**Kick-off: 3.5-inch cinewhoop FPV quadcopter**

Film crews and hobby pilots want a small guarded quadcopter that can fly close to people and walls, indoors or outside in dry weather, and bring back steady pictures. The pilot flies through video goggles. We plan 1,000 a year.

**Targets**
- Four 3.5-inch propellers, with their tips guarded all round.
- Mass 300 g without battery and action camera.
- Payload: a 0.2 kg battery and a 0.15 kg action camera, both the owner's.
- Six minutes in the air at an average of 180 W, from a six-cell, 22.2 V, 1,100 mAh pack.
- Full thrust of at least four times the loaded weight, for short climbs and saves.
- It must lie in a 250 x 250 mm case bay, with battery and antennas off.
- The pilot's camera tilts by hand from level to 30° up.

**It must take**
- The pack: about 75 x 38 x 35 mm, with an XT60 plug.
- The action camera: a two-finger foot on an M5 bolt.
- The digital video unit: 32.5 x 30.5 x 14.5 mm, 28 g, 9 W, with four M1.6 threads on a 25.5 mm square. Its camera is 20 mm wide, with an M2 thread in each side.
- Two antennas with SMA threads.
- Spare propellers with a 1.5 mm pilot and two M2 screws 5 mm apart.

**Use.** Expect knocks against door frames, hard landings and frequent propeller changes in the field. Motor shake must not show in the footage or upset the flight controller, which corrects up to about 100 Hz.

**Cost and shop.** Works cost should stay under €350, video unit included. We are a small machining and moulding firm. We have no carbon sheet, and our moulding machine does not fill walls under 1 mm.

**Design reasoning**

Heights are over the floor. Plan positions are from the midpoint between the rotors, with the nose toward -y.

## What the rotors must lift

1. **Loaded weight.** My group estimates come to 343 g dry, so I size for 343 + 200 + 150 = 693 g, or 6.8 N. Hover takes 1.7 N a rotor. Four times the weight takes 6.8 N a rotor.

2. **Nose-heavy payload.** The action camera sits at y -50.5 and the pack at y 10.75. Their moment is 0.15 x 50.5 - 0.2 x 10.75 = 5.4 kg mm, which moves the balance 8 mm forward. Sliding the pack aft under its straps takes back part of this.

## Where the pack goes, and which way the motors face

3. **Pack on top.** Laid low between the left and right ducts, a 38 mm pack would make the craft 2 x 107.8 + 38 = 253.6 mm wide, too much for the bay. On a top deck it costs no width.

4. **Motors hang under the deck, propellers below them.** With upright motors, the propellers would turn beside the pack. At the pack's rear corner the swept circle reaches in to x = 11, while the pack reaches out to x = 19, so they would collide. Hanging motors avoid this. They also put the arms in the slower inflow, not in the wash.

5. **Rotor places.** The rotors stand at x ±56 and y ±53.5. With lips of 107.8 mm diameter, the craft measures 219.8 x 214.8 mm.

## A guard that is also the air intake

6. **One moulding.** Fore and aft, the rotors are 107 mm apart, less than one lip's diameter. Four separate rings would overlap by 0.8 mm, so the lips merge into one guard. At 1,000 a year one mould pays, and it replaces four rings and their joints.

7. **Shape.** The guard is polycarbonate, for knocks. Its rings are 1.4 mm thick, with a bell mouth of 6 mm radius on top. The tip gap is about 2.2 mm. The guard spans heights 11 to 22.2 and the blade tips run at about 14 to 17. All walls are drafted for a straight pull, so the tool needs no slides.

## A deck that does not ring in the control band

8. **Aluminium 7075-T6, 3.5 mm.** Phenolic laminate is light, but I estimate its arms at 85 Hz, inside the controller's band. Pocketed 7075 should reach about 200 Hz. Both figures need a tap test.

9. **Pockets from below.** They leave a 0.8 mm skin and save 0.27 cm x 2.8 g/cm³ = 0.76 g per square centimetre. The four main arms stay solid. At about 6 mm wide and 41 mm from the motor, full thrust of 8.7 N gives 8.7 x 41 / (6 x 3.5² / 6) = 29 MPa, even if the second bar to each motor carries nothing.

10. **Routing from sheet** needs no form tool, which serves the cost aim. The 1.5 mm belly plate is made the same way.

## Motor and propeller as one set

11. **Winding.** At 2,150 rpm/V, 22.2 V gives 47,700 rpm idle. The torque constant is 60 / (2π x 2,150) = 4.4 mN m/A, so 14 A gives 0.06 N m continuously and 18 A gives 0.08 N m at peak.

12. **Propeller.** It has three blades and a 90 mm diameter. I estimate 8.7 N for 0.077 N m at 40,000 rpm. That is inside the peak torque but above the continuous one, so full throttle is for bursts. At 6.8 N the torque is 0.077 x 6.8 / 8.7 = 0.06 N m. The outer blade is 1.1 mm thick so that it fills.

13. **Hover power.** Torque scales to 0.015 N m and speed to 17,700 rpm, which is 28 W a rotor or 111 W in all. At 65% efficiency, plus 9 W for video, the pack gives 180 W.

14. **Bearings and shaft.** Two 3 x 7 x 3 bearings stand 6.7 mm apart. A fast roll loads the shaft with about 0.17 N m of gyroscopic moment: 170 / 6.7 = 25 N a bearing and 65 MPa in the 2.99 mm shaft. It is hardened stainless steel 420. Thrust pushes the bell against the lower bearing, and that against a step in the base.

## Electronics in the well between the ducts

15. **One control board.** Flight controller and four speed controllers share a 40 mm board, turned 45° so that each edge faces an arm. Only 3.8 mm remains between its heat sink and the video unit. A second board with parts on it would not fit there without longer standoffs.

16. **Cooling.** Two 1.8 mΩ switches in series at 14 A lose 0.7 W a motor, before heating and switching. I allow 8 W in all. A finned plate on a gap pad spreads it and floats with the board on four rubber grommets. How hot the switches and the 9 W video unit get, in hover and standing on the ground, has to be measured.

17. **Video unit.** It sits on the belly plate, which the feet hold below the guard.

## Soft where it films, stiff where it is screwed

18. **Camera cage, action camera mount and feet** are moulded TPU, to damp shake and landings. The cage's cheeks clamp the pilot's camera by two M2 screws, from level to 38° up. The fork's bolt lies 5.6 mm over the deck, low but clear of a 10 mm thumb-screw collar. One foot shape serves all four corners.

19. **Antenna mounts** are PA12, which resists the turning of the antenna nut better than TPU. They are printed in nylon powder, since 2,000 a year of a clip with a sloping socket seat would not repay a mould with slides.

## Making
- Top plate, belly plate, heat sink: milled from aluminium sheet, anodised.
- Guard, propellers: injection moulded polycarbonate, the propellers by a moulder with a thin-wall machine.
- Feet, cage, action camera mount: injection moulded TPU.
- Motor bases, bells, standoffs: turned aluminium, anodised; bases and bells are also milled.
- Antenna mounts: printed PA12.
- Flux rings: turned mild steel, painted.
- Shafts: turned, hardened, ground.
- Battery pad: die-cut silicone.
- Control board: etched and reflowed.
- Bought: stator cores, magnet wire, magnets, bearings, video set, sockets, XT60 plug, capacitor, straps, warning label, screws.

## Leads
- Three leads from each motor run under its arm, through a sleeve and a cover, to the board's edge.
- The battery leads rise through the rear left window and are tied to the deck.
- The video unit's four leads have enough slack to be plugged in with the belly 25 mm below its place.

## Assembly and service
1. Fit antenna mounts, action camera mount, cage and camera to the deck.
2. Build the motors: bearings and wound stator on the base, then the balanced rotor, O-ring, washer and end screw. Screw them under the arms.
3. Fit pad and straps. Hang the board with its heat sink, solder the motor leads, fit the battery plug and tie its leads.
4. Fit seven standoffs, then the guard by its nose and tail screws. Stick the warning label on the guard's nose.
5. Plug in the video unit and close the belly with four M3 screws.
6. Fit the propellers last. Each comes off from below by two M2 screws.

To change a motor, lower the belly, unsolder its three leads, free them from the cover under the arm and undo four screws.

## Check against the brief
- **Guarded tips:** met at the sides. The ducts are open above and below, so fingers can still reach the blades. Grilles would take hover past the 180 W, so a 36 x 8 mm label on the guard's nose warns people to keep hands clear and to unplug the pack before touching a propeller. The manual must say the same. Close to people a label may not be enough, so this stays open: would you want grilles, at the cost of flight time?
- **300 g dry:** missed, at about 343 g (plates, standoffs and screws 94; guard 36; soft parts, mounts and straps 26; motor bases with stators 57; rotors 64; video 28; camera 9; board group 29). Aluminium plates and the heat sink are part of the price. The fuse will add to the mass. Bought-in carbon plates of the same size, at 1.6 g/cm³ instead of 2.8, would save less than 94 x (1 - 1.6 / 2.8) = 40 g, since standoffs and screws stay, so they cannot bring it to 300 g. Would you accept about 343 g plus the fuse?
- **Payload:** both places provided; shake in the footage to be tested.
- **Six minutes at 180 W:** 1.1 Ah x 22.2 V x 0.8 / 180 W = 6.5 minutes; to be tested, since hover already takes the 180 W. Climbs and the fuse's mass come on top. Above 1.1 x 22.2 x 0.8 x 10 = 195 W it falls short of six minutes, and then the craft must get lighter or the pack larger.
- **Four times the weight:** 4 x 8.7 / 6.8 = 5.1 by estimate, or about 4.5 with the balance 8 mm forward, where the front pair sets the limit; to be tested.
- **Case bay:** met, 219.8 x 214.8 mm.
- **Camera tilt:** met, 0 to 38°.
- **Given interfaces:** met by layout: XT60 plug, fork with a 5.3 mm bolt hole, 25.5 mm screw square, 20 mm camera cage, two SMA sockets, 1.5 mm pilot with M2 threads 5 mm apart. A spare propeller with a hub of another height needs other screws.
- **Arms clear of 100 Hz, motor shake at the flight controller, knocks and hard landings:** to be tested.
- **Frequent propeller changes:** two screws each, with nothing else to take off. How many changes the screws' nylon patches and the bell's threads last has to be tested.
- **€350:** not costed, so not shown. Prices of the bought parts, the video unit first, and our shop hours must be added up before release. Untooled plates, one guard, one foot shape and one board serve it.
- **Other weak spots:** there is no fuse or switch, so the plug is the main switch. A short after a crash could start a fire, and protection against that is missed: before release the red battery lead needs a fuse near the plug, which the model doesn't have. It must carry 4 x 18 = 72 A at full throttle, so that it never opens in the air, and still open on a short. Its type, rating, holder and place have to be worked out. The 72 A is also more than the XT60 plug's 60 A, so the longest allowed burst must be settled too. The screw heads under the belly clear the floor by only about 1 mm. The propeller's trailing edge and the walls between its hub holes are thinner than 1 mm, so their filling has to be tested. Our machine does not fill such walls, so the propellers go to a moulder who has a thin-wall machine, which may cost more. The camera cage's hood thins to about 0.6 mm on both sides of its ridge, and must be thickened to at least 1 mm before its mould is cut.

design.py (build123d, millimetres) builds the pieces and their assembly, and ends with product, the parts list, where each made piece names the folder of its shop programs. Its other words: bodies: what moves as one, the first standing still; joins: how the copies of a body hold; joints: a tree, each at 0 in the pose drawn; holds_by: the pair that keeps a setting, or hand, or load; flexible: thin and springy; stops: copies that meet at the end of a range; cables: drawn only; order: each copy with the way it comes from, and how far; show: about six seconds of the product at work; yearly: how many are made in a year; spec: the ratings, loads, sizes and flows of such a product; drives: what moves each axis; tools: tool points with their payload; balances: it walks, flies, swims or balances; tolerances: datums, sizes and fits that matter, by piece. Part 1 of 2:

FILE: design.py
"""3.5-inch pusher cinewhoop quadcopter, six-cell digital version. The nose points to -y, the craft's left side to +x."""
import functools
from math import acos, atan2, cos, degrees, radians, sin, sqrt, tan

from build123d import *


# Layout
MOTOR_X, MOTOR_Y = 56, 53.5
NOSE_X, NOSE_Y, SIDE_X, MIDDLE_Y, TAIL_Y = 16, -93, 47, 35.5, 85.5
NOSE_POSTS = [(NOSE_X, NOSE_Y), (-NOSE_X, NOSE_Y)]
SIDE_POSTS = [(SIDE_X, 0), (-SIDE_X, 0)]
MIDDLE_POSTS = [(0, MIDDLE_Y), (0, -MIDDLE_Y)]
TAIL_POST = (0, TAIL_Y)
POSTS = [*NOSE_POSTS, *SIDE_POSTS, *MIDDLE_POSTS, TAIL_POST]
# Name, place, sense seen from above (1 is anticlockwise), angle of the first blade, and the board's edge that faces it
ROTORS = [("front left", (MOTOR_X, -MOTOR_Y), 1, 9, 270), ("front right", (-MOTOR_X, -MOTOR_Y), -1, 72, 180),
          ("rear right", (-MOTOR_X, MOTOR_Y), 1, 10, 90), ("rear left", (MOTOR_X, MOTOR_Y), -1, 27, 0)]
MOTOR_PLACES = [centre for _, centre, *_ in ROTORS]
M2_CLEAR, M3_CLEAR, M16_CLEAR = 2.2, 3.2, 1.8
PRINT_PLAY = 0.25
M2_NUT_AF, M2_NUT_H, M2_LOCK_H = 4, 1.6, 2.2
GLUE_GAP = 0.02

# Heights
BELLY_Z, BELLY_T = 2.6, 1.5
GUARD_Z, GUARD_H = 11, 10.5
STANDOFF_Z, STANDOFF_L = GUARD_Z + GUARD_H, 15
PLATE_Z, PLATE_T = STANDOFF_Z + STANDOFF_L, 3.5
DECK_Z = PLATE_Z + PLATE_T

# Top plate: corners of the left half as x, y, radius
NOTCH_X, NOTCH_Y, SPINE_X, PAD_FLAT, PAD_TIP, PAD_R = 12.3, -68, 17, 8.8, 10, 2.8
PLATE_EDGE = [(NOTCH_X, NOTCH_Y, 2), (NOTCH_X, -101.9, 3.7), (MOTOR_X - 4.5, -MOTOR_Y - PAD_FLAT, 4), (MOTOR_X + 1.2, -MOTOR_Y - PAD_FLAT, PAD_R),
              (MOTOR_X + PAD_TIP, -MOTOR_Y, PAD_R), (MOTOR_X + 1.2, -MOTOR_Y + PAD_FLAT, PAD_R), (MOTOR_X - 5.3, -MOTOR_Y + PAD_FLAT, 4),
              (28.5, -22.5, 10), (SIDE_X + 5, 0, 3.5), (27.5, 24, 10), (MOTOR_X - 4.5, MOTOR_Y - PAD_FLAT, 4), (MOTOR_X + 1.2, MOTOR_Y - PAD_FLAT, PAD_R),
              (MOTOR_X + PAD_TIP, MOTOR_Y, PAD_R), (MOTOR_X, MOTOR_Y + PAD_TIP, PAD_R), (MOTOR_X - 6.5, MOTOR_Y + 3.5, 4), (13, 44.5, 9), (2.8, TAIL_Y + 3.5, 3.3)]
FRONT_WINDOW = [(SPINE_X, -21, 5), (SPINE_X, -88, 2), (46.5, -58.5, 3), (46.5, -50.3, 3)]
SIDE_WINDOW = [(23.3, 20, 3.5), (23.3, -20, 3.5), (43.3, 0, 2.5)]
REAR_WINDOW = [(SPINE_X, 22.5, 2), (49, 51.5, 1.2), (SPINE_X, 38.5, 2)]
TAIL_WINDOW = [(-8, 41.5, 3), (8, 41.5, 3), (0, 83, 1.5)]
TIE_SLOT_Y, TIE_SLOT, REAR_ARM_SKEW = -28.3, (18, 3.5), 3
STRAP_X, STRAP_SLOT_W, STRAP_SLOTS = 12.4, 2.6, [(-3.5, 22), (24, 20)]  # middle and length along y
MOTOR_PCD, MOTOR_HOLE_D = 12, 7  # motor face: 4 x M2 on a circle of 12
SINK_D, SINK_DEPTH = 6.5, 1.5
STACK_PITCH, SMALL_STACK_PITCH, BOARD_Y = 25.5, 20, -4  # flight stack patterns 25.5 x 25.5 and 20 x 20
STACK_R = STACK_PITCH / sqrt(2)
STACK = [(STACK_R, 0), (0, STACK_R), (-STACK_R, 0), (0, -STACK_R)]
BOARD_SCREWS = [(x, y + BOARD_Y) for x, y in STACK]
RIB, SKIN, POCKET_R, POST_LAND_D, NUT_LAND_D = 1, 0.8, 1.6, 9, 5.4  # the pockets in its underside
ARM_L, CROSS_RIBS = 55, [(-22, 70, 3), (10.75, 46, 3), (37.5, 36, 5)]  # the solid length of the main arms; y, length and width

# Action camera mount: the three-prong GoPro fork, M5 bolt
FORK_Y, FORK_R, FORK_W, PRONG_T, PRONG_GAP, FORK_BOLT_D = -50.5, 6.2, 18.6, 3, 3.2, 5.3
FORK_AXIS_H, FORK_RECESS_D = 5.6, 10.3
FORK_PITCH, FORK_BASE, FORK_BASE_T, FORK_PLAY, FORK_POCKET, M5_NUT_AF = (18.4, 22.5), (26, 30), 3, 0.4, 2.2, 8.2
FINGER_R = 7.5  # the two fingers of the camera's case
FORK_SCREWS = [(sx * FORK_PITCH[0] / 2, FORK_Y + sy * FORK_PITCH[1] / 2) for sy in (-1, 1) for sx in (1, -1)]

# Belly plate and feet
TIP_R = 3.5
BELLY_SIDE_TIP, BELLY_END_TIP, BELLY_WAIST = 12, 27, (19.5, 16.5)  # half angles of the tips; a point of the hollow edge
BELLY_WINDOW = [(22.5, 5.5, 1.2), (22.5, -5.5, 1.2), (35.5, 0, 1.2)]
BELLY_EYE_D, BELLY_EYE_Y, VENT_R, VENT_W, VENT_ARC = 5, 26, 9.5, 3, 40
SMALL_STACK = [(sx * SMALL_STACK_PITCH / 2, sy * SMALL_STACK_PITCH / 2) for sx, sy in ((1, 1), (-1, 1), (-1, -1), (1, -1))]
USB_WAY, USB_WAY_AT, USB_WAY_DEPTH = (16, 14), 23.5, 0.6  # room for a USB Type-C plug's overmould, 12.35 x 6.5
FOOT_WELL_D, FOOT_PLAY = 6.1, 0.1
FOOT_SOLE, FOOT_TOP = (4.6, 4.6, 4.8), (7.5, 6.5, 7.5)  # reach outward, inward and to each side

# Guard
BORE_R, WALL, FLARE_R, DRAFT, WEB_T, BOSS_D, WEDGE = 47.2, 1.4, 6, 0.75, 1.3, 6.2, 1.1
GATE_PAD, BOSS_HOLE_D = (1.3, 3), 3.4
LABEL = (36, 8, 0.2)  # the warning on the nose web: width, height, thickness
SIDE_WEB_X, NOSE_WEB_Y, TAIL_WEB_Y, SIDE_RIB_X, RIB_SPREAD, TAIL_RIB_Y = 86.5, -96, 87.8, 61, 1.7, 83.8

# Standoff
STANDOFF_D, STANDOFF_WAIST_D, STANDOFF_LAND, EDGE_BREAK = 6, 5.1, 1.3, 0.3

# Motor 2006, 12 slots and 14 poles: z = 0 is its mounting face, and it hangs below
BASE_TOP_D, BASE_D, BASE_RIM_H, BASE_CONE_H, BASE_H = 19.6, 24.8, 1.8, 4.7, 5.3
BASE_WINDOW_R, BASE_WINDOW_W, BASE_WINDOW_ARC, LEAD_WAY_W, LEAD_WAY_H = 7.2, 3, 26, 5.4, 3.8
TUBE_D, TUBE_SHOULDER_D, TUBE_END_Z, TUBE_MOUTH_D, STEP_D = 9, 9.8, -12.4, 7.2, 6
BEARING_BORE, BEARING_D, BEARING_W, BEARING_INNER_D, BEARING_PRESS = 3, 7, 3, 4.3, 0.01  # bearing 683
BEARING_SEAT_D = BEARING_D - BEARING_PRESS
UPPER_BEARING_Z, LOWER_BEARING_Z = -3.5, -10.2
STATOR_D, STATOR_Z, STACK_H, SLOTS, CORE_COAT = 20, -7, 6, 12, 0.15
YOKE_D, TOOTH_W, SHOE_T, SLOT_MOUTH, END_TURN, SLOT_R = 11.9, 1.9, 0.95, 1.2, 1.3, 0.25  # over the coat
AIR_GAP, POLES, MAGNET_ARC, MAGNET_H, MAGNET_Z, SPACER_W, SPACER_H = 0.2, 14, 20, 6.5, -13.25, 1, 1.5
RING_D, RING_BORE, RING_Z, RING_H, RING_PRESS, RING_LEAD = 25.4, 23.8, -15, 8.9, 0.04, 0.2
BELL_RIM_Z, BELL_FACE_Z, HUB_Z, BELL_HUB_D, BELL_HOLLOW_D, BELL_BEVEL = -16, -16.5, -18, 11, 22, 1.5
BELL_FLOOR_Z, SPOKES, SPOKE_W, BELL_WINDOW_R = -15, 6, 1.6, (6.3, 10.6)
BELL_BOSS_D, BELL_LAND_D, COLLAR_D, COLLAR_Z, PROP_TAP_L, PROP_DRILL_L = 6, 4.2, 8.4, -13, 3.8, 4.4
SHAFT_PRESS, SHAFT_SEAT_L, SHAFT_LEAD_L, SHAFT_LEAD_D, PILOT_D, PILOT_HOLE_D, PILOT_L, SHAFT_TAP_L = 0.015, 3, 0.5, 2.85, 1.5, 1.55, 3.5, 4.8
JOURNAL_D = 2.99  # a sliding fit in the bearings' bores of 2.992 to 3
SHAFT_STOP_Z = LOWER_BEARING_Z - SHAFT_SEAT_L - SHAFT_LEAD_L
ORING_CORD, ORING_SQUEEZED, WASHER_T = 1, 0.8, 0.3
SHAFT_TOP_Z = UPPER_BEARING_Z + BEARING_W + ORING_SQUEEZED

# Propeller, 90 x 76 (pitch of the line of no lift), T-mount: pilot 1.5, two M2 holes 5 apart. z = 0 is its face on the bell
PROP_HUB_D, PROP_HUB_H, PROP_SCREW_PITCH, BLADES, BLADE_EDGE = 12.4, 6.8, 5, 3, 0.35
PROP_CORE_D, PROP_CORE_Y = 2, 2.7
# Blade stations: radius, leading edge (y, z), trailing edge (y, z), thickness, camber. The root swells into the hub
BLADE = [(3, (4.75, -1.8), (-4.65, -4.7), 4.2, 0), (5.5, (4.5, -1.4), (-3.75, -4.85), 3.5, 0.1), (9, (5.25, -0.9), (-3.15, -5.05), 2.35, 0.3),
         (15, (7.9, -0.2), (-3, -5.4), 1.65, 0.4), (23, (9.7, 0.05), (-3.05, -5.45), 1.25, 0.45), (32, (8.75, -0.7), (-3.8, -4.85), 1.15, 0.35),
         (40, (5.75, -1.5), (-5.6, -4.55), 1.1, 0.25), (44, (3.65, -1.95), (-6.8, -4.4), 1.1, 0.2), (46, (2.5, -2.2), (-7.5, -4.3), 1.1, 0.15)]
AEROFOIL = [(0, 0), (0.02, 0.55), (0.08, 0.88), (0.3, 1), (0.6, 0.95), (0.83, 0.86), (0.93, 0.62), (1, 0)]
PROP_D = 90  # at 40,000 rpm it takes 0.077 N m

# Camera and its cage
CAMERA_Y, CAMERA_H, CAMERA_TILT, TILT_MOST = -79.5, 2.6, 4, 38
CAMERA_W, CAMERA_CORNER, CAMERA_FRONT, CAMERA_BACK, LENS_D, LENS_FRONT, GLASS_D = 20, 6.5, -3.5, 7.5, 19.8, -11.2, 13.6
CHEEK_X, EYE_D, EYE_H, LUG_H, LUG_D, CAMERA_HOLE_D = 13, 6.6, 3, 4, 5.6, 2.2
CHEEK = [(-90.5, 0), (-90, 3), (-87, 11.5), (-92, 19.5), (-72, 19.5), (-72, 7.5), (-64.5, LUG_H), (-62, LUG_H), (-62, 0)]  # y, z
HOOD = [(-92.5, 12.4, 19.2), (-83.5, 11.2, 19), (-74, 8, 15)]  # y, height of eave and ridge
HOOD_T, HOOD_LIP, EAR_X, EAR_Y, EAR_H = 1.25, (2, 0.2), 8.4, -74.6, 19.6  # the lip's width and side play

# Antenna mount and its SMA flange socket: origin on the side standoff at the deck, +x toward the craft's middle
CLIP_T, CLIP_UNDER_T, CLIP_HALF_W, KNEE_X, RAMP_ANGLE, RAMP_L, SOCKET_AT = 2.8, 2, 8.9, 8, 20, 14, 7.6
SMA_D, SMA_L, SMA_TAIL, SMA_PITCH, FLANGE = 6.35, 9, 4.6, 12.2, (5.7, 16, 1.65)
# The well passes an SMA coupling nut (IEC 61169-15: hexagon 8, corners 9.2, or knurled to 10), and 5.7 of the barrel stands free above the screws' heads
WELL_D, WELL_FLOOR_T, HEAD_WELL_D, SOCKET_SEAT_W, SOCKET_DROP = 10.6, 2, 4, 8.6, 1

# Battery pad and straps
PAD_W, PAD_Y, PAD_T, PAD_NOTCH, PAD_HOLE_D = 21.6, (-17, 34.5), 2, 4.5, 6
STRAP_W, STRAP_T, BUCKLE_WIRE, BUCKLE_GAP, SEAM_Y, SEAM = 15, 1.4, 1.6, 5.6, 5.8, (0.5, 0.2)  # a seam's width and depth
# Middle y, buckle bar (x, z) and the buckle's lean; the free run of the strap as x, z, radius
STRAPS = {"front": (-2.5, (23.3, 53.6), 50, [(-14.4, 53, 8), (6, 55, 30), (23.5, 58.3, 6), (57, 39.5, 11.5), (67, 61, 7.6), (30, 63, 80), (0, 60, 60), (-16, 60.3, 0)]),
          "rear": (24, (27.2, 50.4), 35, [(-14.4, 57.5, 9), (21, 57.8, 16), (38, 46.5, 20), (56.5, 24, 6.3), (63, 47.5, 13), (32, 59.8, 50), (5, 60.4, 0)])}

# Control board, turned by 45 degrees so that each edge faces an arm
BOARD_W, BOARD_R, BOARD_T, BOARD_Z, BOARD_HOLE_D = 40, 5, 1.6, 28.4, 3
USB_EDGE, USB_AT, USB_TONGUE = 90, 7, (11, 3.2)
PHASE_PAD_R, PHASE_AT, PHASE_HOLE_D = 18.3, (-8.2, -4.3, -0.4), 1.1
BATTERY_PAD_R, BATTERY_AT, BATTERY_PAD_D, BATTERY_HOLE_D = 17.5, (4.3, 10.6), 3.8, 2.6  # the poles lie 2.5 apart
CAP_PADS, CAP_D, CAP_L, CAP_AT, CAP_LEAD_D, CAP_HOLE_D = [(18, 15), (15.3, 17.9)], 8, 16, (9.5, 25, 27), 0.6, 0.8
HEADER_EDGE, HEADER_R, HEADER_AT = 270, 16.6, 6.6
HEADER, HARNESS_PLUG, HARNESS_GRIP, PLUG_PRESS = (8, 3.4, 4.3), (7, 2.6, 5), 3, 0.04  # JST SH, six ways at 1.0, top entry
GROMMET_D, GROMMET_UNDER = 4.4, 2
GROMMET_OVER = PLATE_Z - M2_NUT_H - BOARD_Z - BOARD_T
BOARD_PLACE = Pos(0, BOARD_Y, BOARD_Z) * Rot(Z=45)
CAP_SEAT, CAP_SEAT_Y = (7, 6), 37.5

# Heat sink, stuck under the board by a gap pad, so that it floats with it on the grommets
COOLER_REACH, COOLER_CORE, COOLER_T, COOLER_NOTCH, FIN_T, FIN_H, FIN_PITCH, FINS = 16.6, 9.6, 1.2, (14, 2), 1, 2.8, 3, 11  # notch: floor, from
GAP_PAD_T = 2  # the chips, 0.9 high, sink into it

# Video unit, leads and plug
VIDEO, VIDEO_TAP, VIDEO_USB_Z, VIDEO_HARNESS_Z, VIDEO_COAX_Z = (32.5, 30.5, 14.5), 4, 3, 9.5, 11.5
COAX_PLUG, COAX_GRIP, UFL_D, UFL_H, UFL_PLUG, UFL_AT = (9, 2.6, 5.5), 2, 1.8, 1.2, (2.6, 2.2, 4), (13, 12)  # U.FL: the jack; the plug's diameter, height and tail
LEAD_D, LEAD_PITCH, COVER, COVER_FROM, SLEEVE_FROM, SLEEVE_L = 1.5, 1.6, (18, 6.6, 2.5), 23, 11.8, 9
XT60, XT60_PITCH, SHEATH_L, SHEATH_TAPER, BATTERY_LEAD_D = (13.5, 15.6, 8.1), 7.2, 11.5, 2, 3.2  # XT60 plug: pins 3.5, 7.2 apart
LEAD_TIE_Y, LEAD_TIE, LEAD_TIE_X, LEAD_TIE_Z = 32.6, (1.8, 0.8), (13.3, 26), 35.2  # width and thickness; the loop's sides and floor
PLUG_PLACE = Pos(56.5, 63.8, 46.8) * Rot(Z=50) * Rot(Y=-8) * Rot(X=-4)

BASE_UP = (Align.CENTER, Align.CENTER, Align.MIN)
BASE_DOWN = (Align.CENTER, Align.CENTER, Align.MAX)


def polar(r, angle):
    return Vector(r * cos(radians(angle)), r * sin(radians(angle)))


def bent(corners):
    """A closed wire through corners (x, y, radius), each rounded by its radius."""
    points, ends, edges = [Vector(x, y) for x, y, _ in corners], [], []
    for k, (point, (_, _, r)) in enumerate(zip(points, corners)):
        if not r:
            ends.append((point, point))
            continue
        back, ahead = (points[k - 1] - point).normalized(), (points[(k + 1) % len(points)] - point).normalized()
        half = radians(back.get_angle(ahead)) / 2
        ends.append((point + back * (r / tan(half)), point + ahead * (r / tan(half))))
        edges.append(Edge.make_three_point_arc(ends[-1][0], point + (back + ahead).normalized() * (r / sin(half) - r), ends[-1][1]))
    edges += [Edge.make_line(a[1], b[0]) for a, b in zip(ends, ends[1:] + ends[:1])]
    return Wire.combine(edges)[0]


def outline(corners):
    face = Face(bent(corners))
    return face if face.normal_at().Z > 0 else -face


def ribbon(corners, t):
    """A face t wide along an open run of corners (x, y, radius)."""
    points, sides = [Vector(x, y) for x, y, _ in corners], {1: [], -1: []}
    ways = [(b - a).normalized() for a, b in zip(points, points[1:])]
    for point, (_, _, r), a, b in zip(points, corners, ways[:1] + ways, ways + ways[-1:]):
        mitre, turn = Vector(-a.Y - b.Y, a.X + b.X) / (1 + a.dot(b)), 1 if a.cross(b).Z > 0 else -1
        for s, side in sides.items():
            side.append((*tuple(point + mitre * (s * t / 2))[:2], r and r - s * turn * t / 2))
    return outline(sides[1] + sides[-1][::-1])


def mirrored(corners):
    return [(-x, y, r) for x, y, r in reversed(corners)]


def turned(profile):
    """Revolves a profile of (radius, z) about Z, in the part being built."""
    with BuildSketch(Plane.XZ) as section:
        Polygon(*profile, align=None)
    revolve(section.sketch, Axis.Z)


def drill(points, d, z, depth):
    """Holes that go down from z, in the part being built."""
    with Locations(*[(x, y, z) for x, y in points]):
        Cylinder(d / 2, depth, align=BASE_DOWN, mode=Mode.SUBTRACT)


def core(points, d, z, depth):
    """Moulded holes that go down from z and narrow to d at the bottom, in the part being built."""
    with Locations(*[(x, y, z) for x, y in points]):
        Cone(d / 2, d / 2 + depth * tan(radians(2 * DRAFT)), depth, align=BASE_DOWN, mode=Mode.SUBTRACT)


def motor_screws(centre=(0, 0)):
    return [tuple(Vector(centre) + polar(MOTOR_PCD / 2, a))[:2] for a in range(0, 360, 90)]


# ---------------------------------------------------------------- frame

@functools.cache
def plate_plan():
    with BuildSketch() as plan:
        add(outline(PLATE_EDGE + mirrored(PLATE_EDGE)))
        for window in (FRONT_WINDOW, SIDE_WINDOW, REAR_WINDOW):
            add([outline(window), outline(mirrored(window))], mode=Mode.SUBTRACT)
        add(outline(TAIL_WINDOW), mode=Mode.SUBTRACT)
        with Locations((0, TIE_SLOT_Y)):
            SlotOverall(*TIE_SLOT, mode=Mode.SUBTRACT)
        for y, length in STRAP_SLOTS:
            with Locations((STRAP_X, y), (-STRAP_X, y)):
                SlotOverall(length, STRAP_SLOT_W, rotation=90, mode=Mode.SUBTRACT)
        with Locations((0, FORK_Y)):
            RectangleRounded(FORK_W + 2 * FORK_PLAY, 2 * (FORK_R + FORK_PLAY), 1.2, mode=Mode.SUBTRACT)
    return plan.face()


@functools.cache
def plate_pockets():
    """What a round cutter clears under the plate. It leaves a rib along every edge, a land at every screw, the four main arms and three cross ribs."""
    plan, reach = plate_plan(), RIB + POCKET_R
    with BuildSketch() as path:
        add(Face(plan.outer_wire().offset_2d(-reach)))
        for window in plan.inner_wires():
            make_face(window.offset_2d(reach).edges(), mode=Mode.SUBTRACT)
        for places, d in ((POSTS, POST_LAND_D), (MOTOR_PLACES, BASE_TOP_D), (BOARD_SCREWS + FORK_SCREWS, NUT_LAND_D)):
            with Locations(*places):
                Circle(d / 2 + POCKET_R, mode=Mode.SUBTRACT)
        bars = [(arm * Pos(ARM_L / 2, 0, -PLATE_Z), ARM_L, COVER[1]) for arm in ARMS] + [((0, y), *size) for y, *size in CROSS_RIBS]
        for place, length, width in bars:
            with Locations(place):
                SlotOverall(length + 2 * POCKET_R, width + 2 * POCKET_R, mode=Mode.SUBTRACT)
    return Sketch([offset(face, POCKET_R).face() for face in path.faces() if face.area > 4])


def make_top_plate():
    plan, pockets = plate_plan(), plate_pockets()
    with BuildPart() as plate:
        extrude(plan, amount=PLATE_T)
        extrude(pockets, amount=PLATE_T - SKIN, dir=(0, 0, 1), mode=Mode.SUBTRACT)
        for centre in MOTOR_PLACES:
            drill([centre], MOTOR_HOLE_D, PLATE_T, PLATE_T)
            drill(motor_screws(centre), M2_CLEAR, PLATE_T, PLATE_T)
        drill(BOARD_SCREWS + FORK_SCREWS, M2_CLEAR, PLATE_T, PLATE_T)
        drill(POSTS, M3_CLEAR, PLATE_T, PLATE_T)
        drill(MIDDLE_POSTS, SINK_D, PLATE_T, SINK_DEPTH)
    return plate.part


def usb_way():
    """The relief in the belly plate before the video unit's socket."""
    with BuildSketch() as way, Locations(Rot(Z=-45) * Pos(USB_WAY_AT, 0)):
        RectangleRounded(*USB_WAY, POCKET_R)
    return way.sketch


def make_belly_plate():
    with BuildPart() as plate:
        with BuildSketch():
            with BuildLine():
                side = Vector(SIDE_X, 0) + polar(TIP_R, 90 - BELLY_SIDE_TIP)
                end = Vector(0, MIDDLE_Y) + polar(TIP_R, BELLY_END_TIP)
                ThreePointArc((side.X, -side.Y), (SIDE_X + TIP_R, 0), side)
                ThreePointArc(end, (0, MIDDLE_Y + TIP_R), (-end.X, end.Y))
                ThreePointArc((-side.X, side.Y), (-SIDE_X - TIP_R, 0), (-side.X, -side.Y))
                ThreePointArc((end.X, -end.Y), (0, -MIDDLE_Y - TIP_R), (-end.X, -end.Y))
                for sx, sy in ((1, 1), (-1, 1), (-1, -1), (1, -1)):
                    ThreePointArc(*[(sx * x, sy * y) for x, y in ((side.X, side.Y), BELLY_WAIST, (end.X, end.Y))])
            make_face()
            add([outline(BELLY_WINDOW), outline(mirrored(BELLY_WINDOW))], mode=Mode.SUBTRACT)
            for a in range(0, 360, 90):
                SlotArc(Edge.make_circle(VENT_R, start_angle=a - VENT_ARC / 2, end_angle=a + VENT_ARC / 2), VENT_W, mode=Mode.SUBTRACT)
        extrude(amount=BELLY_T)
        extrude(Pos(0, 0, BELLY_T) * usb_way(), amount=-USB_WAY_DEPTH, mode=Mode.SUBTRACT)
        drill([(0, 0), (0, BELLY_EYE_Y), (0, -BELLY_EYE_Y)], BELLY_EYE_D, BELLY_T, BELLY_T)
        drill(SIDE_POSTS + MIDDLE_POSTS, M3_CLEAR, BELLY_T, BELLY_T)
        drill(STACK, M16_CLEAR, BELLY_T, BELLY_T)
        drill(SMALL_STACK, M2_CLEAR, BELLY_T, BELLY_T)
    return plate.part


def foot_slot(reach):
    """The room for a tip of the belly plate, out to x = reach."""
    side = polar(TIP_R + FOOT_PLAY, 90 + BELLY_END_TIP)
    spread = side.Y + (reach - side.X) * tan(radians(BELLY_END_TIP + 3))
    with BuildSketch(Plane.XY.offset(BELLY_Z)) as slot:
        Circle(TIP_R + FOOT_PLAY)
        Polygon((side.X, -side.Y), (reach, -spread), (reach, spread), (side.X, side.Y), align=None)
    return slot.sketch


def make_foot():
    # The screw's head bears on the belly plate itself, in a well that keeps it 0.9 off the ground
    with BuildPart() as foot:
        for z, (out, inward, half) in ((0, FOOT_SOLE), (GUARD_Z, FOOT_TOP)):
            with BuildSketch(Plane.XY.offset(z)):
                add(outline([(-out, -0.75 * half, 0.6 * half), (inward, -half, 1.2), (inward, half, 1.2), (-out, 0.75 * half, 0.6 * half)]))
        loft(ruled=True)
        extrude(foot_slot(2 * FOOT_TOP[1]), amount=BELLY_T, mode=Mode.SUBTRACT)
        core([(0, 0)], M3_CLEAR, GUARD_Z, GUARD_Z - BELLY_Z - BELLY_T)
        drill([(0, 0)], FOOT_WELL_D, BELLY_Z, BELLY_Z)
    return foot.part


def make_standoff():
    r, end = STANDOFF_D / 2, STANDOFF_L
    with BuildPart() as standoff:
        with BuildSketch(Plane.XZ):
            with BuildLine():
                Polyline((r, end - STANDOFF_LAND), (r, end - EDGE_BREAK), (r - EDGE_BREAK, end), (1.5, end), (1.5, 0), (r - EDGE_BREAK, 0), (r, EDGE_BREAK), (r, STANDOFF_LAND))
                ThreePointArc((r, STANDOFF_LAND), (STANDOFF_WAIST_D / 2, end / 2), (r, end - STANDOFF_LAND))
            make_face()
        revolve(axis=Axis.Z)
    return standoff.part


FLARE_AT = (BORE_R + FLARE_R, GUARD_H - FLARE_R + WALL / 2)  # centre of the bell mouth's curve


def flare(r, angle):
    return FLARE_AT[0] - r * cos(radians(angle)), FLARE_AT[1] + r * sin(radians(angle))


def ring_core(depth):
    """The room in a guard ring, reaching depth into its wall."""
    with BuildPart() as room:
        with BuildSketch(Plane.XZ):
            with BuildLine():
                r = FLARE_R - depth
                ThreePointArc(flare(r, 0), flare(r, 45), flare(r, 90))
                Polyline(flare(r, 90), (FLARE_AT[0], GUARD_H + 2), (0, GUARD_H + 2), (0, 0), (BORE_R + depth, 0), flare(r, 0))
            make_face()
        revolve(axis=Axis.Z)
    return room.part


def guard_ring():
    lean = FLARE_AT[1] * tan(radians(DRAFT))
    with BuildPart() as ring:
        with BuildSketch(Plane.XZ):
            with BuildLine():
                inner, outer = FLARE_R, FLARE_R - WALL
                ThreePointArc(flare(inner, 0), flare(inner, 45), flare(inner, 90))
                ThreePointArc(flare(inner, 90), (FLARE_AT[0] + WALL / 2, GUARD_H), flare(outer, 90))
                ThreePointArc(flare(outer, 90), flare(outer, 45), flare(outer, 0))
                Polyline(flare(outer, 0), (BORE_R + WALL - lean, 0), (BORE_R - lean, 0), flare(inner, 0))
            make_face()
        revolve(axis=Axis.Z)
    return ring.part


def web_curve(half, apex):
    """Radius at which a web meets its rings, and radius of its hollow outer face."""
    r = BORE_R + WALL - 0.3
    return r, (half ** 2 + apex ** 2 - r ** 2) / (2 * (r - apex))


def bridge(half, apex, inset):
    """Plan of a hollow-curved web between two rings at x = +-half, with its outer face at y = apex; the wedges at its ends are filled."""
    r, rho = web_curve(half, apex)
    centre, ring, span, inner = Vector(0, apex + rho), Vector(half, 0), r + rho, rho + WEB_T
    toward = degrees(atan2(ring.Y - centre.Y, ring.X))
    short = degrees(acos((span ** 2 + inner ** 2 - (BORE_R + WALL + WEDGE) ** 2) / (2 * span * inner)) - inset / inner)
    touch, wedge = centre + polar(rho + inset, toward), centre + polar(inner - inset, toward - short)
    ends = [touch, *(ring + (p - ring).normalized() * (BORE_R - 2) for p in (touch, wedge)), wedge]
    with BuildSketch() as plan:
        with BuildLine():
            ThreePointArc(touch, (0, apex - inset), (-touch.X, touch.Y))
            ThreePointArc(wedge, (0, apex - WEB_T + inset), (-wedge.X, wedge.Y))
            Polyline(*ends)
            Polyline(*[(-p.X, p.Y) for p in ends])
        make_face()
    return plan.sketch


def gate_places():
    """On top of each lip where it is nearest the middle; +x points to the ring's centre."""
    return [Pos(x, y, GUARD_H + WALL / 2) * Rot(Z=degrees(atan2(y, x))) * Pos(-FLARE_AT[0] - WALL / 2 + 0.05, 0) for _, (x, y), *_ in ROTORS]


def make_guard():
    top, lean = Plane.XY.offset(GUARD_H), GUARD_H * tan(radians(DRAFT))
    webs = [(Pos(s * MOTOR_X, 0) * Rot(Z=-s * 90), MOTOR_Y, SIDE_WEB_X - MOTOR_X) for s in (1, -1)]  # place, half the span, apex
    webs += [(Pos(0, MOTOR_Y), MOTOR_X, TAIL_WEB_Y - MOTOR_Y), (Pos(0, -MOTOR_Y) * Rot(Z=180), MOTOR_X, -NOSE_WEB_Y - MOTOR_Y)]
    ribs = [((s * x, 0), 16, 90) for s in (1, -1) for x in (SIDE_X - RIB_SPREAD, SIDE_X + RIB_SPREAD, SIDE_RIB_X)]  # middle, length, direction
    ribs += [((0, s * MIDDLE_Y + dy), 28, 0) for s in (1, -1) for dy in (RIB_SPREAD, -RIB_SPREAD)]
    ribs += [((0, TAIL_RIB_Y), 40, 0), ((0, NOSE_Y + 1), 2 * NOSE_X, 0), *(((x * 1.25, y + 4), 9, 45 if x > 0 else 135) for x, y in NOSE_POSTS)]
    with BuildPart() as guard:
        for place, half, apex in webs:
            loft([place * bridge(half, apex, lean), Pos(0, 0, GUARD_H) * place * bridge(half, apex, 0)], ruled=True)
        for middle, length, direction in ribs:
            with BuildSketch(top), Locations(middle):
                Rectangle(length, WEB_T, rotation=direction)
            extrude(amount=-GUARD_H, taper=DRAFT)
        with Locations((0, NOSE_Y - 0.8, GUARD_H)):  # the roof of the nose beam
            Box(2 * NOSE_X, 3, WEB_T, align=BASE_DOWN)
        with Locations(*MOTOR_PLACES):
            add(ring_core(0.35), mode=Mode.SUBTRACT)
            add(guard_ring())
        with Locations(*gate_places()):  # flats for the gates
            Box(*GATE_PAD, WALL / 2, align=(Align.MIN, Align.CENTER, Align.MAX))
        with Locations(*POSTS):
            Cone(BOSS_D / 2 - lean, BOSS_D / 2, GUARD_H, align=BASE_UP)
            Cone(BOSS_HOLE_D / 2 + lean, BOSS_HOLE_D / 2, GUARD_H, align=BASE_UP, mode=Mode.SUBTRACT)
        drill(POSTS, STANDOFF_D + 0.6, GUARD_H + 1, 1)
    return guard.part


def make_warning_label():
    """It lies in the hollow of the guard's nose web and leans with it; z = 0 is the guard's lower edge."""
    wide, high, t = LABEL
    _, rho = web_curve(MOTOR_X, -NOSE_WEB_Y - MOTOR_Y)
    top, lean = rho - GLUE_GAP, GUARD_H * tan(radians(DRAFT))
    with BuildPart() as label:
        with Locations((0, NOSE_WEB_Y - rho, 0)):
            Cone(top + lean, top, GUARD_H, align=BASE_UP)
            Cone(top + lean - t, top - t, GUARD_H, align=BASE_UP, mode=Mode.SUBTRACT)
        with Locations((0, NOSE_WEB_Y, GUARD_H / 2)):
            Box(wide, 4, high, mode=Mode.INTERSECT)
    return label.part


# ---------------------------------------------------------------- mounts

def arch(half, eave, ridge, floor):
    with BuildSketch() as section:
        with BuildLine():
            Polyline((-half, eave), (-half, floor), (half, floor), (half, eave))
            crown = (half / 2, eave + (ridge - eave) * (0.68 if half > CAMERA_W / 2 + 1 else 0.78))
            ThreePointArc((half, eave), crown, (0, ridge))
            ThreePointArc((-half, eave), (-crown[0], crown[1]), (0, ridge))
        make_face()
    return section.sketch


def cage_room():
    """The room for the camera, open below and at both ends."""
    stations = [(HOOD[0][0] - 1, *HOOD[0][1:]), *HOOD[1:], (NOTCH_Y + 1, *HOOD[-1][1:])]
    with BuildPart() as room:
        loft([Plane.XZ.offset(-y) * arch(CAMERA_W / 2, eave + 0.3, ridge - HOOD_T, -1) for y, eave, ridge in stations], ruled=True)
        with BuildSketch(Plane.XZ.offset(-HOOD[-1][0])), Locations((0, CAMERA_H)):  # the lip that stops the camera when it looks level
            Rectangle(2 * CHEEK_X, CAMERA_W, align=(Align.CENTER, Align.MIN))
            RectangleRounded(CAMERA_W + HOOD_LIP[1], CAMERA_W, CAMERA_CORNER, mode=Mode.SUBTRACT)
        extrude(amount=HOOD_LIP[0], mode=Mode.SUBTRACT)
    return room.part


def make_camera_cage():
    inner, lugs = CAMERA_W / 2, FORK_SCREWS[:2]
    with BuildPart() as cage:
        loft([Plane.XZ.offset(-y) * arch(CHEEK_X, eave - 0.8, ridge, 0) for y, eave, ridge in HOOD], ruled=True)
        with Locations((0, HOOD[-1][0], 0)):
            Box(2 * CHEEK_X, 12, HOOD[-1][1] - 0.8, align=(Align.CENTER, Align.MIN, Align.MIN))
        with BuildSketch(Plane.YZ):
            Polygon(*CHEEK, align=None)
        extrude(amount=CHEEK_X + 1, both=True, mode=Mode.INTERSECT)
        for s in (1, -1):  # two ears, hollow in front
            for z, x, dy, wide, deep in ((6, 0, 0, 4.4, 3), (14, 0, 0.2, 4.2, 2.6), (17.7, 0.1, 0.7, 2.6, 1.7), (EAR_H, 0.2, 1.1, 0.9, 0.7)):
                with BuildSketch(Plane.XY.offset(z)), Locations((s * (EAR_X + x), EAR_Y + dy)):
                    Ellipse(wide, deep)
            loft()
            with BuildSketch(Plane.XZ.offset(-EAR_Y + 0.7)):
                add(outline([(s * (EAR_X - 2.6), 14.6, 0.5), (s * (EAR_X + 3.1), 11.6, 0.5), (s * (EAR_X + 0.4), 18.8, 0.8)]))
            extrude(amount=2.2, mode=Mode.SUBTRACT)
        add(cage_room(), mode=Mode.SUBTRACT)
        with Locations((0, NOTCH_Y, 0)):
            Box(2 * inner - 1, 12, 20, align=(Align.CENTER, Align.MIN, Align.MIN), mode=Mode.SUBTRACT)
        with BuildSketch():
            with Locations(*lugs):
                Circle(LUG_D / 2)
        extrude(amount=LUG_H)
        with BuildSketch():
            for x, y in NOSE_POSTS:
                s = x / NOSE_X
                with Locations((x, y)):
                    Circle(EYE_D / 2)
                add(outline([(s * 10.8, y + 3.2, 0), (s * 13.6, y - 1, 0), (s * 18, y + 1.5, 0), (s * 12.5, y + 10, 0), (s * 10.8, y + 10, 0)]))
        extrude(amount=EYE_H)
        drill(NOSE_POSTS, M3_CLEAR + 0.2, EYE_H, EYE_H)
        drill(lugs, M2_CLEAR + 0.2, LUG_H, LUG_H)
        with Locations((0, CAMERA_Y, CAMERA_H)):
            Cylinder(CAMERA_HOLE_D / 2, 2 * CHEEK_X + 2, rotation=(0, 90, 0), mode=Mode.SUBTRACT)
    return cage.part


def make_action_camera_mount():
    axis = PLATE_T + FORK_AXIS_H
    screws = [(x, y - FORK_Y) for x, y in FORK_SCREWS]
    with BuildPart() as mount:
        with BuildSketch():  # the base under the plate
            RectangleRounded(*FORK_BASE, 3)
            with Locations((0, -MIDDLE_Y - FORK_Y)):
                Circle(STANDOFF_D / 2 + 0.6, mode=Mode.SUBTRACT)
        extrude(amount=-FORK_BASE_T)
        with BuildSketch(Plane.YZ):
            Rectangle(2 * FORK_R, axis, align=(Align.CENTER, Align.MIN))
            with Locations((0, axis)):
                Circle(FORK_R)
                Circle(FORK_BOLT_D / 2, mode=Mode.SUBTRACT)
        extrude(amount=FORK_W / 2, both=True)
        with Locations(*[(s * (PRONG_T + PRONG_GAP) / 2, 0, axis - FINGER_R - FORK_PLAY) for s in (1, -1)]):
            Box(PRONG_GAP, 3 * FORK_R, 3 * FORK_R, align=BASE_UP, mode=Mode.SUBTRACT)
        with BuildSketch(Plane.YZ.offset(FORK_W / 2)), Locations((0, axis)):
            RegularPolygon(M5_NUT_AF / 2, 6, major_radius=False, rotation=30)
        extrude(amount=-FORK_POCKET, mode=Mode.SUBTRACT)
        with BuildSketch(Plane.YZ.offset(-FORK_W / 2)), Locations((0, axis)):
            Circle(FORK_RECESS_D / 2)
        extrude(amount=FORK_POCKET, mode=Mode.SUBTRACT)
        drill(screws, M2_CLEAR + 0.2, 0, FORK_BASE_T)
        with BuildSketch(Plane.XY.offset(-FORK_BASE_T)), Locations(*screws):
            RegularPolygon(M2_NUT_AF / 2 + 0.15, 6, major_radius=False, rotation=30)
        extrude(amount=M2_NUT_H, mode=Mode.SUBTRACT)
    return mount.part


RAMP = Pos(KNEE_X, 0, 0) * Rot(Y=-RAMP_ANGLE)  # the underside of the antenna mount's ramp
SOCKET = RAMP * Pos(SOCKET_AT, 0, -SOCKET_DROP)


def make_antenna_mount():
    tip, jaw_z = SIDE_X - SIDE_WINDOW[2][0] + 0.4, -PLATE_T - PRINT_PLAY
    jaw = [(-5, 0, TIP_R), (CLIP_HALF_W - 5, -CLIP_HALF_W, 2), (KNEE_X, -CLIP_HALF_W, 0), (KNEE_X, CLIP_HALF_W, 0), (CLIP_HALF_W - 5, CLIP_HALF_W, 2)]
    with BuildPart() as mount:
        extrude(outline(jaw), amount=CLIP_T)
        with BuildSketch(Plane(RAMP)):
            add(outline([(0, -CLIP_HALF_W, 0), (RAMP_L, -CLIP_HALF_W, 1.5), (RAMP_L, CLIP_HALF_W, 1.5), (0, CLIP_HALF_W, 0)]))
        extrude(amount=CLIP_T)
        with BuildSketch(Plane.XY.offset(jaw_z)):
            add(outline([(-6, 0, 4.2), (KNEE_X - 6, -CLIP_HALF_W + 0.6, 2), (KNEE_X + 1.5, -CLIP_HALF_W + 0.6, 1), (KNEE_X + 1.5, CLIP_HALF_W - 0.6, 1), (KNEE_X - 6, CLIP_HALF_W - 0.6, 2)]))
        extrude(amount=-CLIP_UNDER_T)
        with BuildSketch(Plane.XY.offset(jaw_z)):  # the neck that passes through the plate's window
            add(outline([(tip, 0, 2.5), (KNEE_X + 1.5, tip - KNEE_X - 1.5, 0.6), (KNEE_X + 1.5, KNEE_X + 1.5 - tip, 0.6)]))
        extrude(amount=1 - jaw_z)
        drill([(0, 0)], M3_CLEAR + 0.2, CLIP_T, CLIP_T)
        drill([(0, 0)], STANDOFF_D + 2 * PRINT_PLAY, jaw_z, CLIP_UNDER_T)
        with BuildSketch(Plane(SOCKET)):
            SlotOverall(2 * CLIP_HALF_W - 0.6, SOCKET_SEAT_W, rotation=90)
        extrude(amount=SOCKET_DROP)
        for z, middle, side in ((0, SMA_D + PRINT_PLAY, M2_CLEAR + 0.2), (WELL_FLOOR_T, WELL_D, HEAD_WELL_D)):
            with BuildSketch(Plane(SOCKET).offset(z)):
                Circle(middle / 2)
                with GridLocations(0, SMA_PITCH, 1, 2):
                    Circle(side / 2)
            extrude(amount=SOCKET_DROP + 2 * CLIP_T, mode=Mode.SUBTRACT)
    return mount.part


# ---------------------------------------------------------------- motor

def base_window():
    with BuildSketch() as window:
        SlotArc(Edge.make_three_point_arc(*(polar(BASE_WINDOW_R, a * BASE_WINDOW_ARC / 2) for a in (-1, 0, 1))), BASE_WINDOW_W)
    return window.sketch


def make_motor_base():
    # The leads leave toward 45 degrees
    top, foot, seat = BASE_TOP_D / 2, BASE_D / 2, BEARING_SEAT_D / 2
    with BuildPart() as base:
        turned([(seat + EDGE_BREAK, 0), (top - EDGE_BREAK, 0), (top, -EDGE_BREAK), (top, -BASE_RIM_H), (foot, -BASE_CONE_H), (foot, -BASE_H),
                (TUBE_SHOULDER_D / 2, -BASE_H), (TUBE_SHOULDER_D / 2, STATOR_Z), (TUBE_D / 2, STATOR_Z), (TUBE_D / 2, TUBE_END_Z + EDGE_BREAK),
                (TUBE_D / 2 - EDGE_BREAK, TUBE_END_Z), (TUBE_MOUTH_D / 2, TUBE_END_Z), (TUBE_MOUTH_D / 2, LOWER_BEARING_Z - EDGE_BREAK), (seat, LOWER_BEARING_Z),
                (seat, LOWER_BEARING_Z + BEARING_W), (STEP_D / 2, LOWER_BEARING_Z + BEARING_W), (STEP_D / 2, UPPER_BEARING_Z),
                (seat, UPPER_BEARING_Z), (seat, -EDGE_BREAK)])
        window = base_window()
        with BuildSketch(), PolarLocations(0, 4, start_angle=45):
            add(window)
        extrude(amount=-BASE_H, mode=Mode.SUBTRACT)
        with Locations(Rot(Z=45) * Pos(BASE_WINDOW_R, 0)):
            Box(foot, LEAD_WAY_W, LEAD_WAY_H, align=(Align.MIN, Align.CENTER, Align.MAX), mode=Mode.SUBTRACT)
        drill(motor_screws(), 2, 0, BASE_H)
    return base.part


def slot_corners():
    """One slot of the stator, about +x, out through its mouth: x, y, radius."""
    half, shoe = 180 / SLOTS, STATOR_D / 2 - SHOE_T
    root, under = (polar(r, half) + polar(TOOTH_W / 2, half - 90) for r in (YOKE_D / 2, shoe - 0.1))
    side = [(root.X, root.Y, SLOT_R), (under.X, under.Y, SLOT_R), (shoe + 0.15, SLOT_MOUTH / 2, 0), (STATOR_D / 2 + 0.5, SLOT_MOUTH / 2, 0)]
    return [(x, -y, r) for x, y, r in side] + side[::-1]


def make_stator_core():
    """Thirty interlocked sheets, drawn as one with the epoxy that covers slots and faces; z = 0 is the middle of the stack."""
    with BuildPart() as stack:
        Cylinder(STATOR_D / 2, STACK_H)
        with BuildSketch():
            Circle(STATOR_D / 2 - CORE_COAT)
            Circle(TUBE_SHOULDER_D / 2 + CORE_COAT, mode=Mode.SUBTRACT)
        extrude(amount=STACK_H / 2 + CORE_COAT, both=True)
        with BuildSketch():
            Circle(TUBE_D / 2 + GLUE_GAP)
            with PolarLocations(0, SLOTS):
                add(outline(slot_corners()))
        extrude(amount=STACK_H, both=True, mode=Mode.SUBTRACT)
    return stack.part


def make_winding():
    """Twelve coils and the ring of wires that joins them; z = 0 is the middle of the stack."""
    first, last = YOKE_D / 2 + 0.15, STATOR_D / 2 - SHOE_T - 0.2
    with BuildPart() as coil:
        for r, over in ((first, END_TURN - 0.3), (last, END_TURN)):
            with BuildSketch(Plane.YZ.offset(r)):
                wide = 2 * r * tan(radians(180 / SLOTS)) - 0.25
                RectangleRounded(wide, STACK_H + 2 * over, 0.35 * wide)
        loft(ruled=True)
        Box(STATOR_D, TOOTH_W + 2 * GLUE_GAP, STACK_H + 2 * (CORE_COAT + GLUE_GAP), mode=Mode.SUBTRACT)
    with BuildPart() as winding:
        with PolarLocations(0, SLOTS, start_angle=180 / SLOTS):
            add(coil.part)
        with BuildSketch(Plane.XY.offset(STACK_H / 2 + CORE_COAT + 0.1)):
            Circle(first + 0.5)
            Circle(TUBE_SHOULDER_D / 2 + 0.2, mode=Mode.SUBTRACT)
        extrude(amount=0.6)
    return winding.part


def bell_window():
    inner, outer = BELL_WINDOW_R
    with BuildSketch() as window:
        Circle(outer)
        Circle(inner, mode=Mode.SUBTRACT)
        apex, reach = SPOKE_W / 2 / sin(radians(180 / SPOKES)), 2 * outer
        Polygon((apex, 0), *(Vector(apex, 0) + polar(reach, s * 180 / SPOKES) for s in (-1, 1)), align=None, mode=Mode.INTERSECT)
        fillet(window.vertices(), 1.2)
    return window.sketch


def magnet_notch():
    """Corners of the seat of one magnet in the bell's rim, between two spacers; it lies about +x."""
    side = [tuple(polar(r, 180 / POLES) + polar(SPACER_W / 2, 180 / POLES - 90))[:2] for r in (RING_D / 2 + 1, BELL_HOLLOW_D / 2 - 1.8)]
    return side + [(x, -y) for x, y in side[::-1]]


def bell_outside():
    """Radius and z, from the land under the bearing out to the rim. The spacers lead the flux ring onto the spigot."""
    land, boss, spigot, crown = BELL_LAND_D / 2, BELL_BOSS_D / 2, (RING_BORE + RING_PRESS) / 2, MAGNET_Z + SPACER_H
    return [(land, LOWER_BEARING_Z), (land, LOWER_BEARING_Z - EDGE_BREAK), (boss, LOWER_BEARING_Z - EDGE_BREAK), (boss, crown), (RING_BORE / 2 - 0.1, crown),
            (RING_BORE / 2 - 0.1, MAGNET_Z), (spigot, MAGNET_Z - EDGE_BREAK), (spigot, RING_Z), (RING_D / 2, RING_Z)]

def make_bell():
    rim, seat, lead, seat_end = RING_D / 2, BEARING_BORE / 2, SHAFT_LEAD_D / 2, LOWER_BEARING_Z - SHAFT_SEAT_L
    with BuildPart() as bell:
        turned([*bell_outside(), (rim, BELL_RIM_Z), (rim - BELL_BEVEL, BELL_FACE_Z), (BELL_HUB_D / 2, BELL_FACE_Z), (BELL_HUB_D / 2, HUB_Z), (PILOT_HOLE_D / 2, HUB_Z),
                (PILOT_HOLE_D / 2, SHAFT_STOP_Z), (lead, SHAFT_STOP_Z), (lead, seat_end), (seat, seat_end), (seat, LOWER_BEARING_Z - 0.15), (seat + 0.15, LOWER_BEARING_Z)])
        for z, d in ((COLLAR_Z, BELL_BOSS_D), (BELL_FLOOR_Z, COLLAR_D)):
            with BuildSketch(Plane.XY.offset(z)):
                Circle(BELL_HOLLOW_D / 2)
                Circle(d / 2, mode=Mode.SUBTRACT)
            extrude(amount=LOWER_BEARING_Z - z, mode=Mode.SUBTRACT)
        with BuildSketch(Plane.XY.offset(MAGNET_Z)), PolarLocations(0, POLES):
            Polygon(*magnet_notch(), align=None)
        extrude(amount=SPACER_H, mode=Mode.SUBTRACT)
        window = bell_window()
        with BuildSketch(Plane.XY.offset(BELL_FLOOR_Z)), PolarLocations(0, SPOKES):
            add(window)
        extrude(amount=BELL_FACE_Z - BELL_FLOOR_Z, mode=Mode.SUBTRACT)
        drill(prop_screws(), 2, HUB_Z + PROP_TAP_L, PROP_TAP_L)
        drill(prop_screws(), 1.6, HUB_Z + PROP_DRILL_L, PROP_DRILL_L)
    return bell.part


def make_flux_ring():
    with BuildPart() as ring:
        turned([(RING_BORE / 2 + RING_LEAD, 0), (RING_D / 2, 0), (RING_D / 2, RING_H), (RING_BORE / 2, RING_H), (RING_BORE / 2, RING_LEAD)])
    return ring.part


def make_magnet():
    inner = STATOR_D / 2 + AIR_GAP
    with BuildPart() as magnet:
        with BuildSketch(Plane.XZ), Locations((inner, 0)):
            Rectangle(RING_BORE / 2 - GLUE_GAP - inner, MAGNET_H, align=Align.MIN)
        revolve(axis=Axis.Z, revolution_arc=MAGNET_ARC)
    return magnet.part


def make_motor_shaft():
    r, seat, pilot, lead = JOURNAL_D / 2, (BEARING_BORE + SHAFT_PRESS) / 2, PILOT_D / 2, EDGE_BREAK
    with BuildPart() as shaft:
        turned([(0, SHAFT_TOP_Z), (r - lead, SHAFT_TOP_Z), (r, SHAFT_TOP_Z - lead), (r, LOWER_BEARING_Z), (seat, LOWER_BEARING_Z), (seat, SHAFT_STOP_Z + SHAFT_LEAD_L + lead),
                (BEARING_BORE / 2 - lead, SHAFT_STOP_Z), (pilot, SHAFT_STOP_Z), (pilot, HUB_Z - PILOT_L + lead), (pilot - lead, HUB_Z - PILOT_L), (0, HUB_Z - PILOT_L)])
        drill([(0, 0)], 2, SHAFT_TOP_Z, SHAFT_TAP_L)
    return shaft.part


def make_bearing_inner_ring():
    with BuildPart() as ring:
        turned([(BEARING_BORE / 2, 0), (BEARING_INNER_D / 2, 0), (BEARING_INNER_D / 2, BEARING_W), (BEARING_BORE / 2, BEARING_W)])
    return ring.part


def make_bearing_outer_ring():
    shield, land, r = BEARING_INNER_D / 2 + 0.05, STEP_D / 2 - 0.1, BEARING_D / 2
    with BuildPart() as ring:
        turned([(land, 0), (r, 0), (r, BEARING_W), (land, BEARING_W), (land, BEARING_W - 0.3), (shield, BEARING_W - 0.3), (shield, 0.3), (land, 0.3)])
    return ring.part


def make_o_ring():
    with BuildPart() as ring:
        Torus((BEARING_BORE + ORING_CORD) / 2, ORING_CORD / 2)
    return ring.part


def prop_screws():
    return [(PROP_SCREW_PITCH / 2, 0), (-PROP_SCREW_PITCH / 2, 0)]


def blade_point(station, share, rise=0):
    """The point (y, z) at that share of a section's chord from the leading edge, and rise above its middle line."""
    _, lead, trail, _, camber = station
    chord = Vector(trail) - Vector(lead)
    return Vector(lead) + chord * share + Vector(0, rise + 4 * share * (1 - share) * camber * chord.length / abs(chord.X))


def blade_section(station):
    radius, lead, trail, thickness, _ = station
    chord = Vector(lead) - Vector(trail)
    swell = thickness * chord.length / chord.X - BLADE_EDGE
    back, face = ([blade_point(station, share, s * (BLADE_EDGE + swell * full) / 2) for share, full in AEROFOIL] for s in (1, -1))
    with BuildSketch(Plane.YZ.offset(radius)) as section:
        with BuildLine():
            for side in (back, face):
                add(Edge.make_spline(side, parameters=[sqrt(share) for share, _ in AEROFOIL]))
            Line(back[-1], face[-1])
            Line(face[0], back[0])
        make_face()
    return section.sketch


@functools.cache
def make_propeller_ccw():
    # At full speed the blended root bears 27 MPa, and the blade 33 at most
    sections = [blade_section(station) for station in BLADE]
    with BuildPart() as blade:
        loft(sections)
        Cylinder(PROP_D / 2, 4 * PROP_HUB_H, mode=Mode.INTERSECT)
    with BuildPart() as propeller:
        lean = PROP_HUB_H * tan(radians(2 * DRAFT))
        Cone(PROP_HUB_D / 2 + lean, PROP_HUB_D / 2, PROP_HUB_H, align=BASE_DOWN, rotation=(0, 0, 180))
        with PolarLocations(0, BLADES):
            add(blade.part)
        core([(0, 0)], PILOT_D + 0.02, 0, PILOT_L + 0.5)
        core(prop_screws(), M2_CLEAR - 0.1, 0, PROP_HUB_H)
        core([(0, PROP_CORE_Y), (0, -PROP_CORE_Y)], PROP_CORE_D, 0, PROP_HUB_H - 1.5)  # cores that even out the hub
    return propeller.part


def make_propeller_cw():
    with BuildPart() as propeller:
        add(mirror(make_propeller_ccw(), Plane.XZ, mode=Mode.PRIVATE))
    return propeller.part


# ---------------------------------------------------------------- electrics

def make_control_board():
    # With MOSFETs of 1.8 milliohms it loses 8 W at 14 A a motor, and a whole pack warms board and sink by 25 K
    with BuildPart() as board:
        with BuildSketch() as plan:
            RectangleRounded(BOARD_W, BOARD_W, BOARD_R)
            with Locations(Rot(Z=USB_EDGE) * Pos(BOARD_W / 2, USB_AT)):
                RectangleRounded(2 * USB_TONGUE[1], USB_TONGUE[0], 1)
            fillet([v for v in plan.vertices() if abs(v.Y - BOARD_W / 2) < 0.01 and abs(abs(v.X + USB_AT) - USB_TONGUE[0] / 2) < 0.01], 1)
        extrude(amount=BOARD_T)
        with GridLocations(STACK_PITCH, STACK_PITCH, 2, 2):
            Hole(BOARD_HOLE_D / 2)
        drill(CAP_PADS, CAP_HOLE_D, BOARD_T, BOARD_T)
        drill([(BATTERY_PAD_R, at) for at in BATTERY_AT], BATTERY_HOLE_D, BOARD_T, BOARD_T)
        drill([tuple(Vector(PHASE_PAD_R, at).rotate(Axis.Z, edge))[:2] for *_, edge in ROTORS for at in PHASE_AT], PHASE_HOLE_D, BOARD_T, BOARD_T)
    return board.part


def pinwheel(corners):
    """All corners (x, y, radius) of an outline, from those along one of its four edges."""
    return [(*(round(v, 2) for v in tuple(Vector(x, y).rotate(Axis.Z, edge))[:2]), r) for edge in range(0, 360, 90) for x, y, r in corners]


def make_heat_sink():
    """z = 0 is the face toward the board. The corners clear the grommets and their nuts, the notches the video header and the battery leads' ends."""
    reach, side, (floor, start) = COOLER_REACH, COOLER_CORE, COOLER_NOTCH
    with BuildPart() as sink:
        with BuildSketch():
            add(outline(pinwheel([(side, -side, 1.6), (reach, -side, 1), (reach, start, 0.5), (floor, start, 1.6), (floor, side, 1)])))
        extrude(amount=-COOLER_T - FIN_H)
        with BuildSketch(Plane.XY.offset(-COOLER_T)):
            Rectangle(BOARD_W, BOARD_W)
            with GridLocations(0, FIN_PITCH, 1, FINS):
                Rectangle(BOARD_W, FIN_T, mode=Mode.SUBTRACT)
        extrude(amount=-FIN_H, mode=Mode.SUBTRACT)
    return sink.part


def make_thermal_pad():
    """It lies on the board itself, whose planes bring the upper MOSFETs' heat down, and round the lower MOSFETs and the drivers."""
    with BuildPart() as pad:
        with BuildSketch():
            add(outline(pinwheel([(COOLER_REACH, -COOLER_CORE, 1), (COOLER_REACH, COOLER_NOTCH[1], 1), (COOLER_CORE, COOLER_NOTCH[1], 1)])))
        extrude(amount=GAP_PAD_T)
    return pad.part


def plug_nose(size, depth, tight=0):
    """The keyed end of a flat plug, from z = 0 up: one edge is cut off. Also its room in a socket, which grips it by its sides."""
    w, h, key = (size[0] - tight) / 2, size[1] / 2, 0.6
    with BuildPart() as nose:
        with BuildSketch():
            Polygon((-w, -h), (w, -h), (w, h - key), (w - key, h), (-w, h), align=None)
        extrude(amount=depth)
    return nose.part


def flat_plug(size, grip):
    """z = 0 is its socket's face, which it enters toward +z."""
    with BuildPart() as plug:
        add(plug_nose(size, grip))
        chamfer(plug.edges().group_by(Axis.Z)[-1], 0.3)
        Box(size[0] + 1, size[1], size[2] - grip, align=BASE_DOWN)
    return plug.part


def make_harness_plug():
    return flat_plug(HARNESS_PLUG, HARNESS_GRIP)


def make_camera_plug():
    return flat_plug(COAX_PLUG, COAX_GRIP)


def make_video_header():
    """z = 0 is its mouth."""
    with BuildPart() as header:
        Box(*HEADER, align=BASE_UP)
        add(plug_nose(HARNESS_PLUG, HARNESS_GRIP, PLUG_PRESS), mode=Mode.SUBTRACT)
    return header.part


def make_antenna_plug():
    """U.FL plug; its lead leaves along +x."""
    d, high, tail = UFL_PLUG
    with BuildPart() as plug:
        Cylinder(d / 2, high, align=BASE_UP)
        with Locations((0, 0, high)):
            Box(tail, 1.6, 1.6, align=(Align.MIN, Align.CENTER, Align.MAX))
        Cylinder(UFL_D / 2, UFL_H, align=BASE_UP, mode=Mode.SUBTRACT)
    return plug.part


def make_capacitor_seat():
    """The foam block that sticks the can to the top plate. The origin lies on the can's axis."""
    with BuildPart() as seat:
        with Locations((0, 0, PLATE_Z - CAP_AT[2])):
            Box(*CAP_SEAT, PLATE_Z - CAP_AT[2] - CAP_D / 4, align=BASE_DOWN)
        Cylinder(CAP_D / 2, CAP_L, rotation=(90, 0, 0), mode=Mode.SUBTRACT)
    return seat.part


def make_lead_tie():
    """Through a strap's slot and the rear window, round both battery leads."""
    (left, right), (wide, t) = LEAD_TIE_X, LEAD_TIE
    with BuildPart() as tie:
        with BuildSketch(Plane.XZ):
            for grow, mode in ((t, Mode.ADD), (0, Mode.SUBTRACT)):
                add(outline([(left - grow, LEAD_TIE_Z - grow, 0.4 + grow), (right + grow, LEAD_TIE_Z - grow, 2 + grow),
                             (right + grow, DECK_Z + grow, 2 + grow), (left - grow, DECK_Z + grow, 0.3 + grow)]), mode=mode)
        extrude(amount=wide / 2, both=True)
        with Locations((left + 3, 0, LEAD_TIE_Z)):  # its head
            Box(3.4, 3.4, 3, align=BASE_DOWN)
    return tie.part
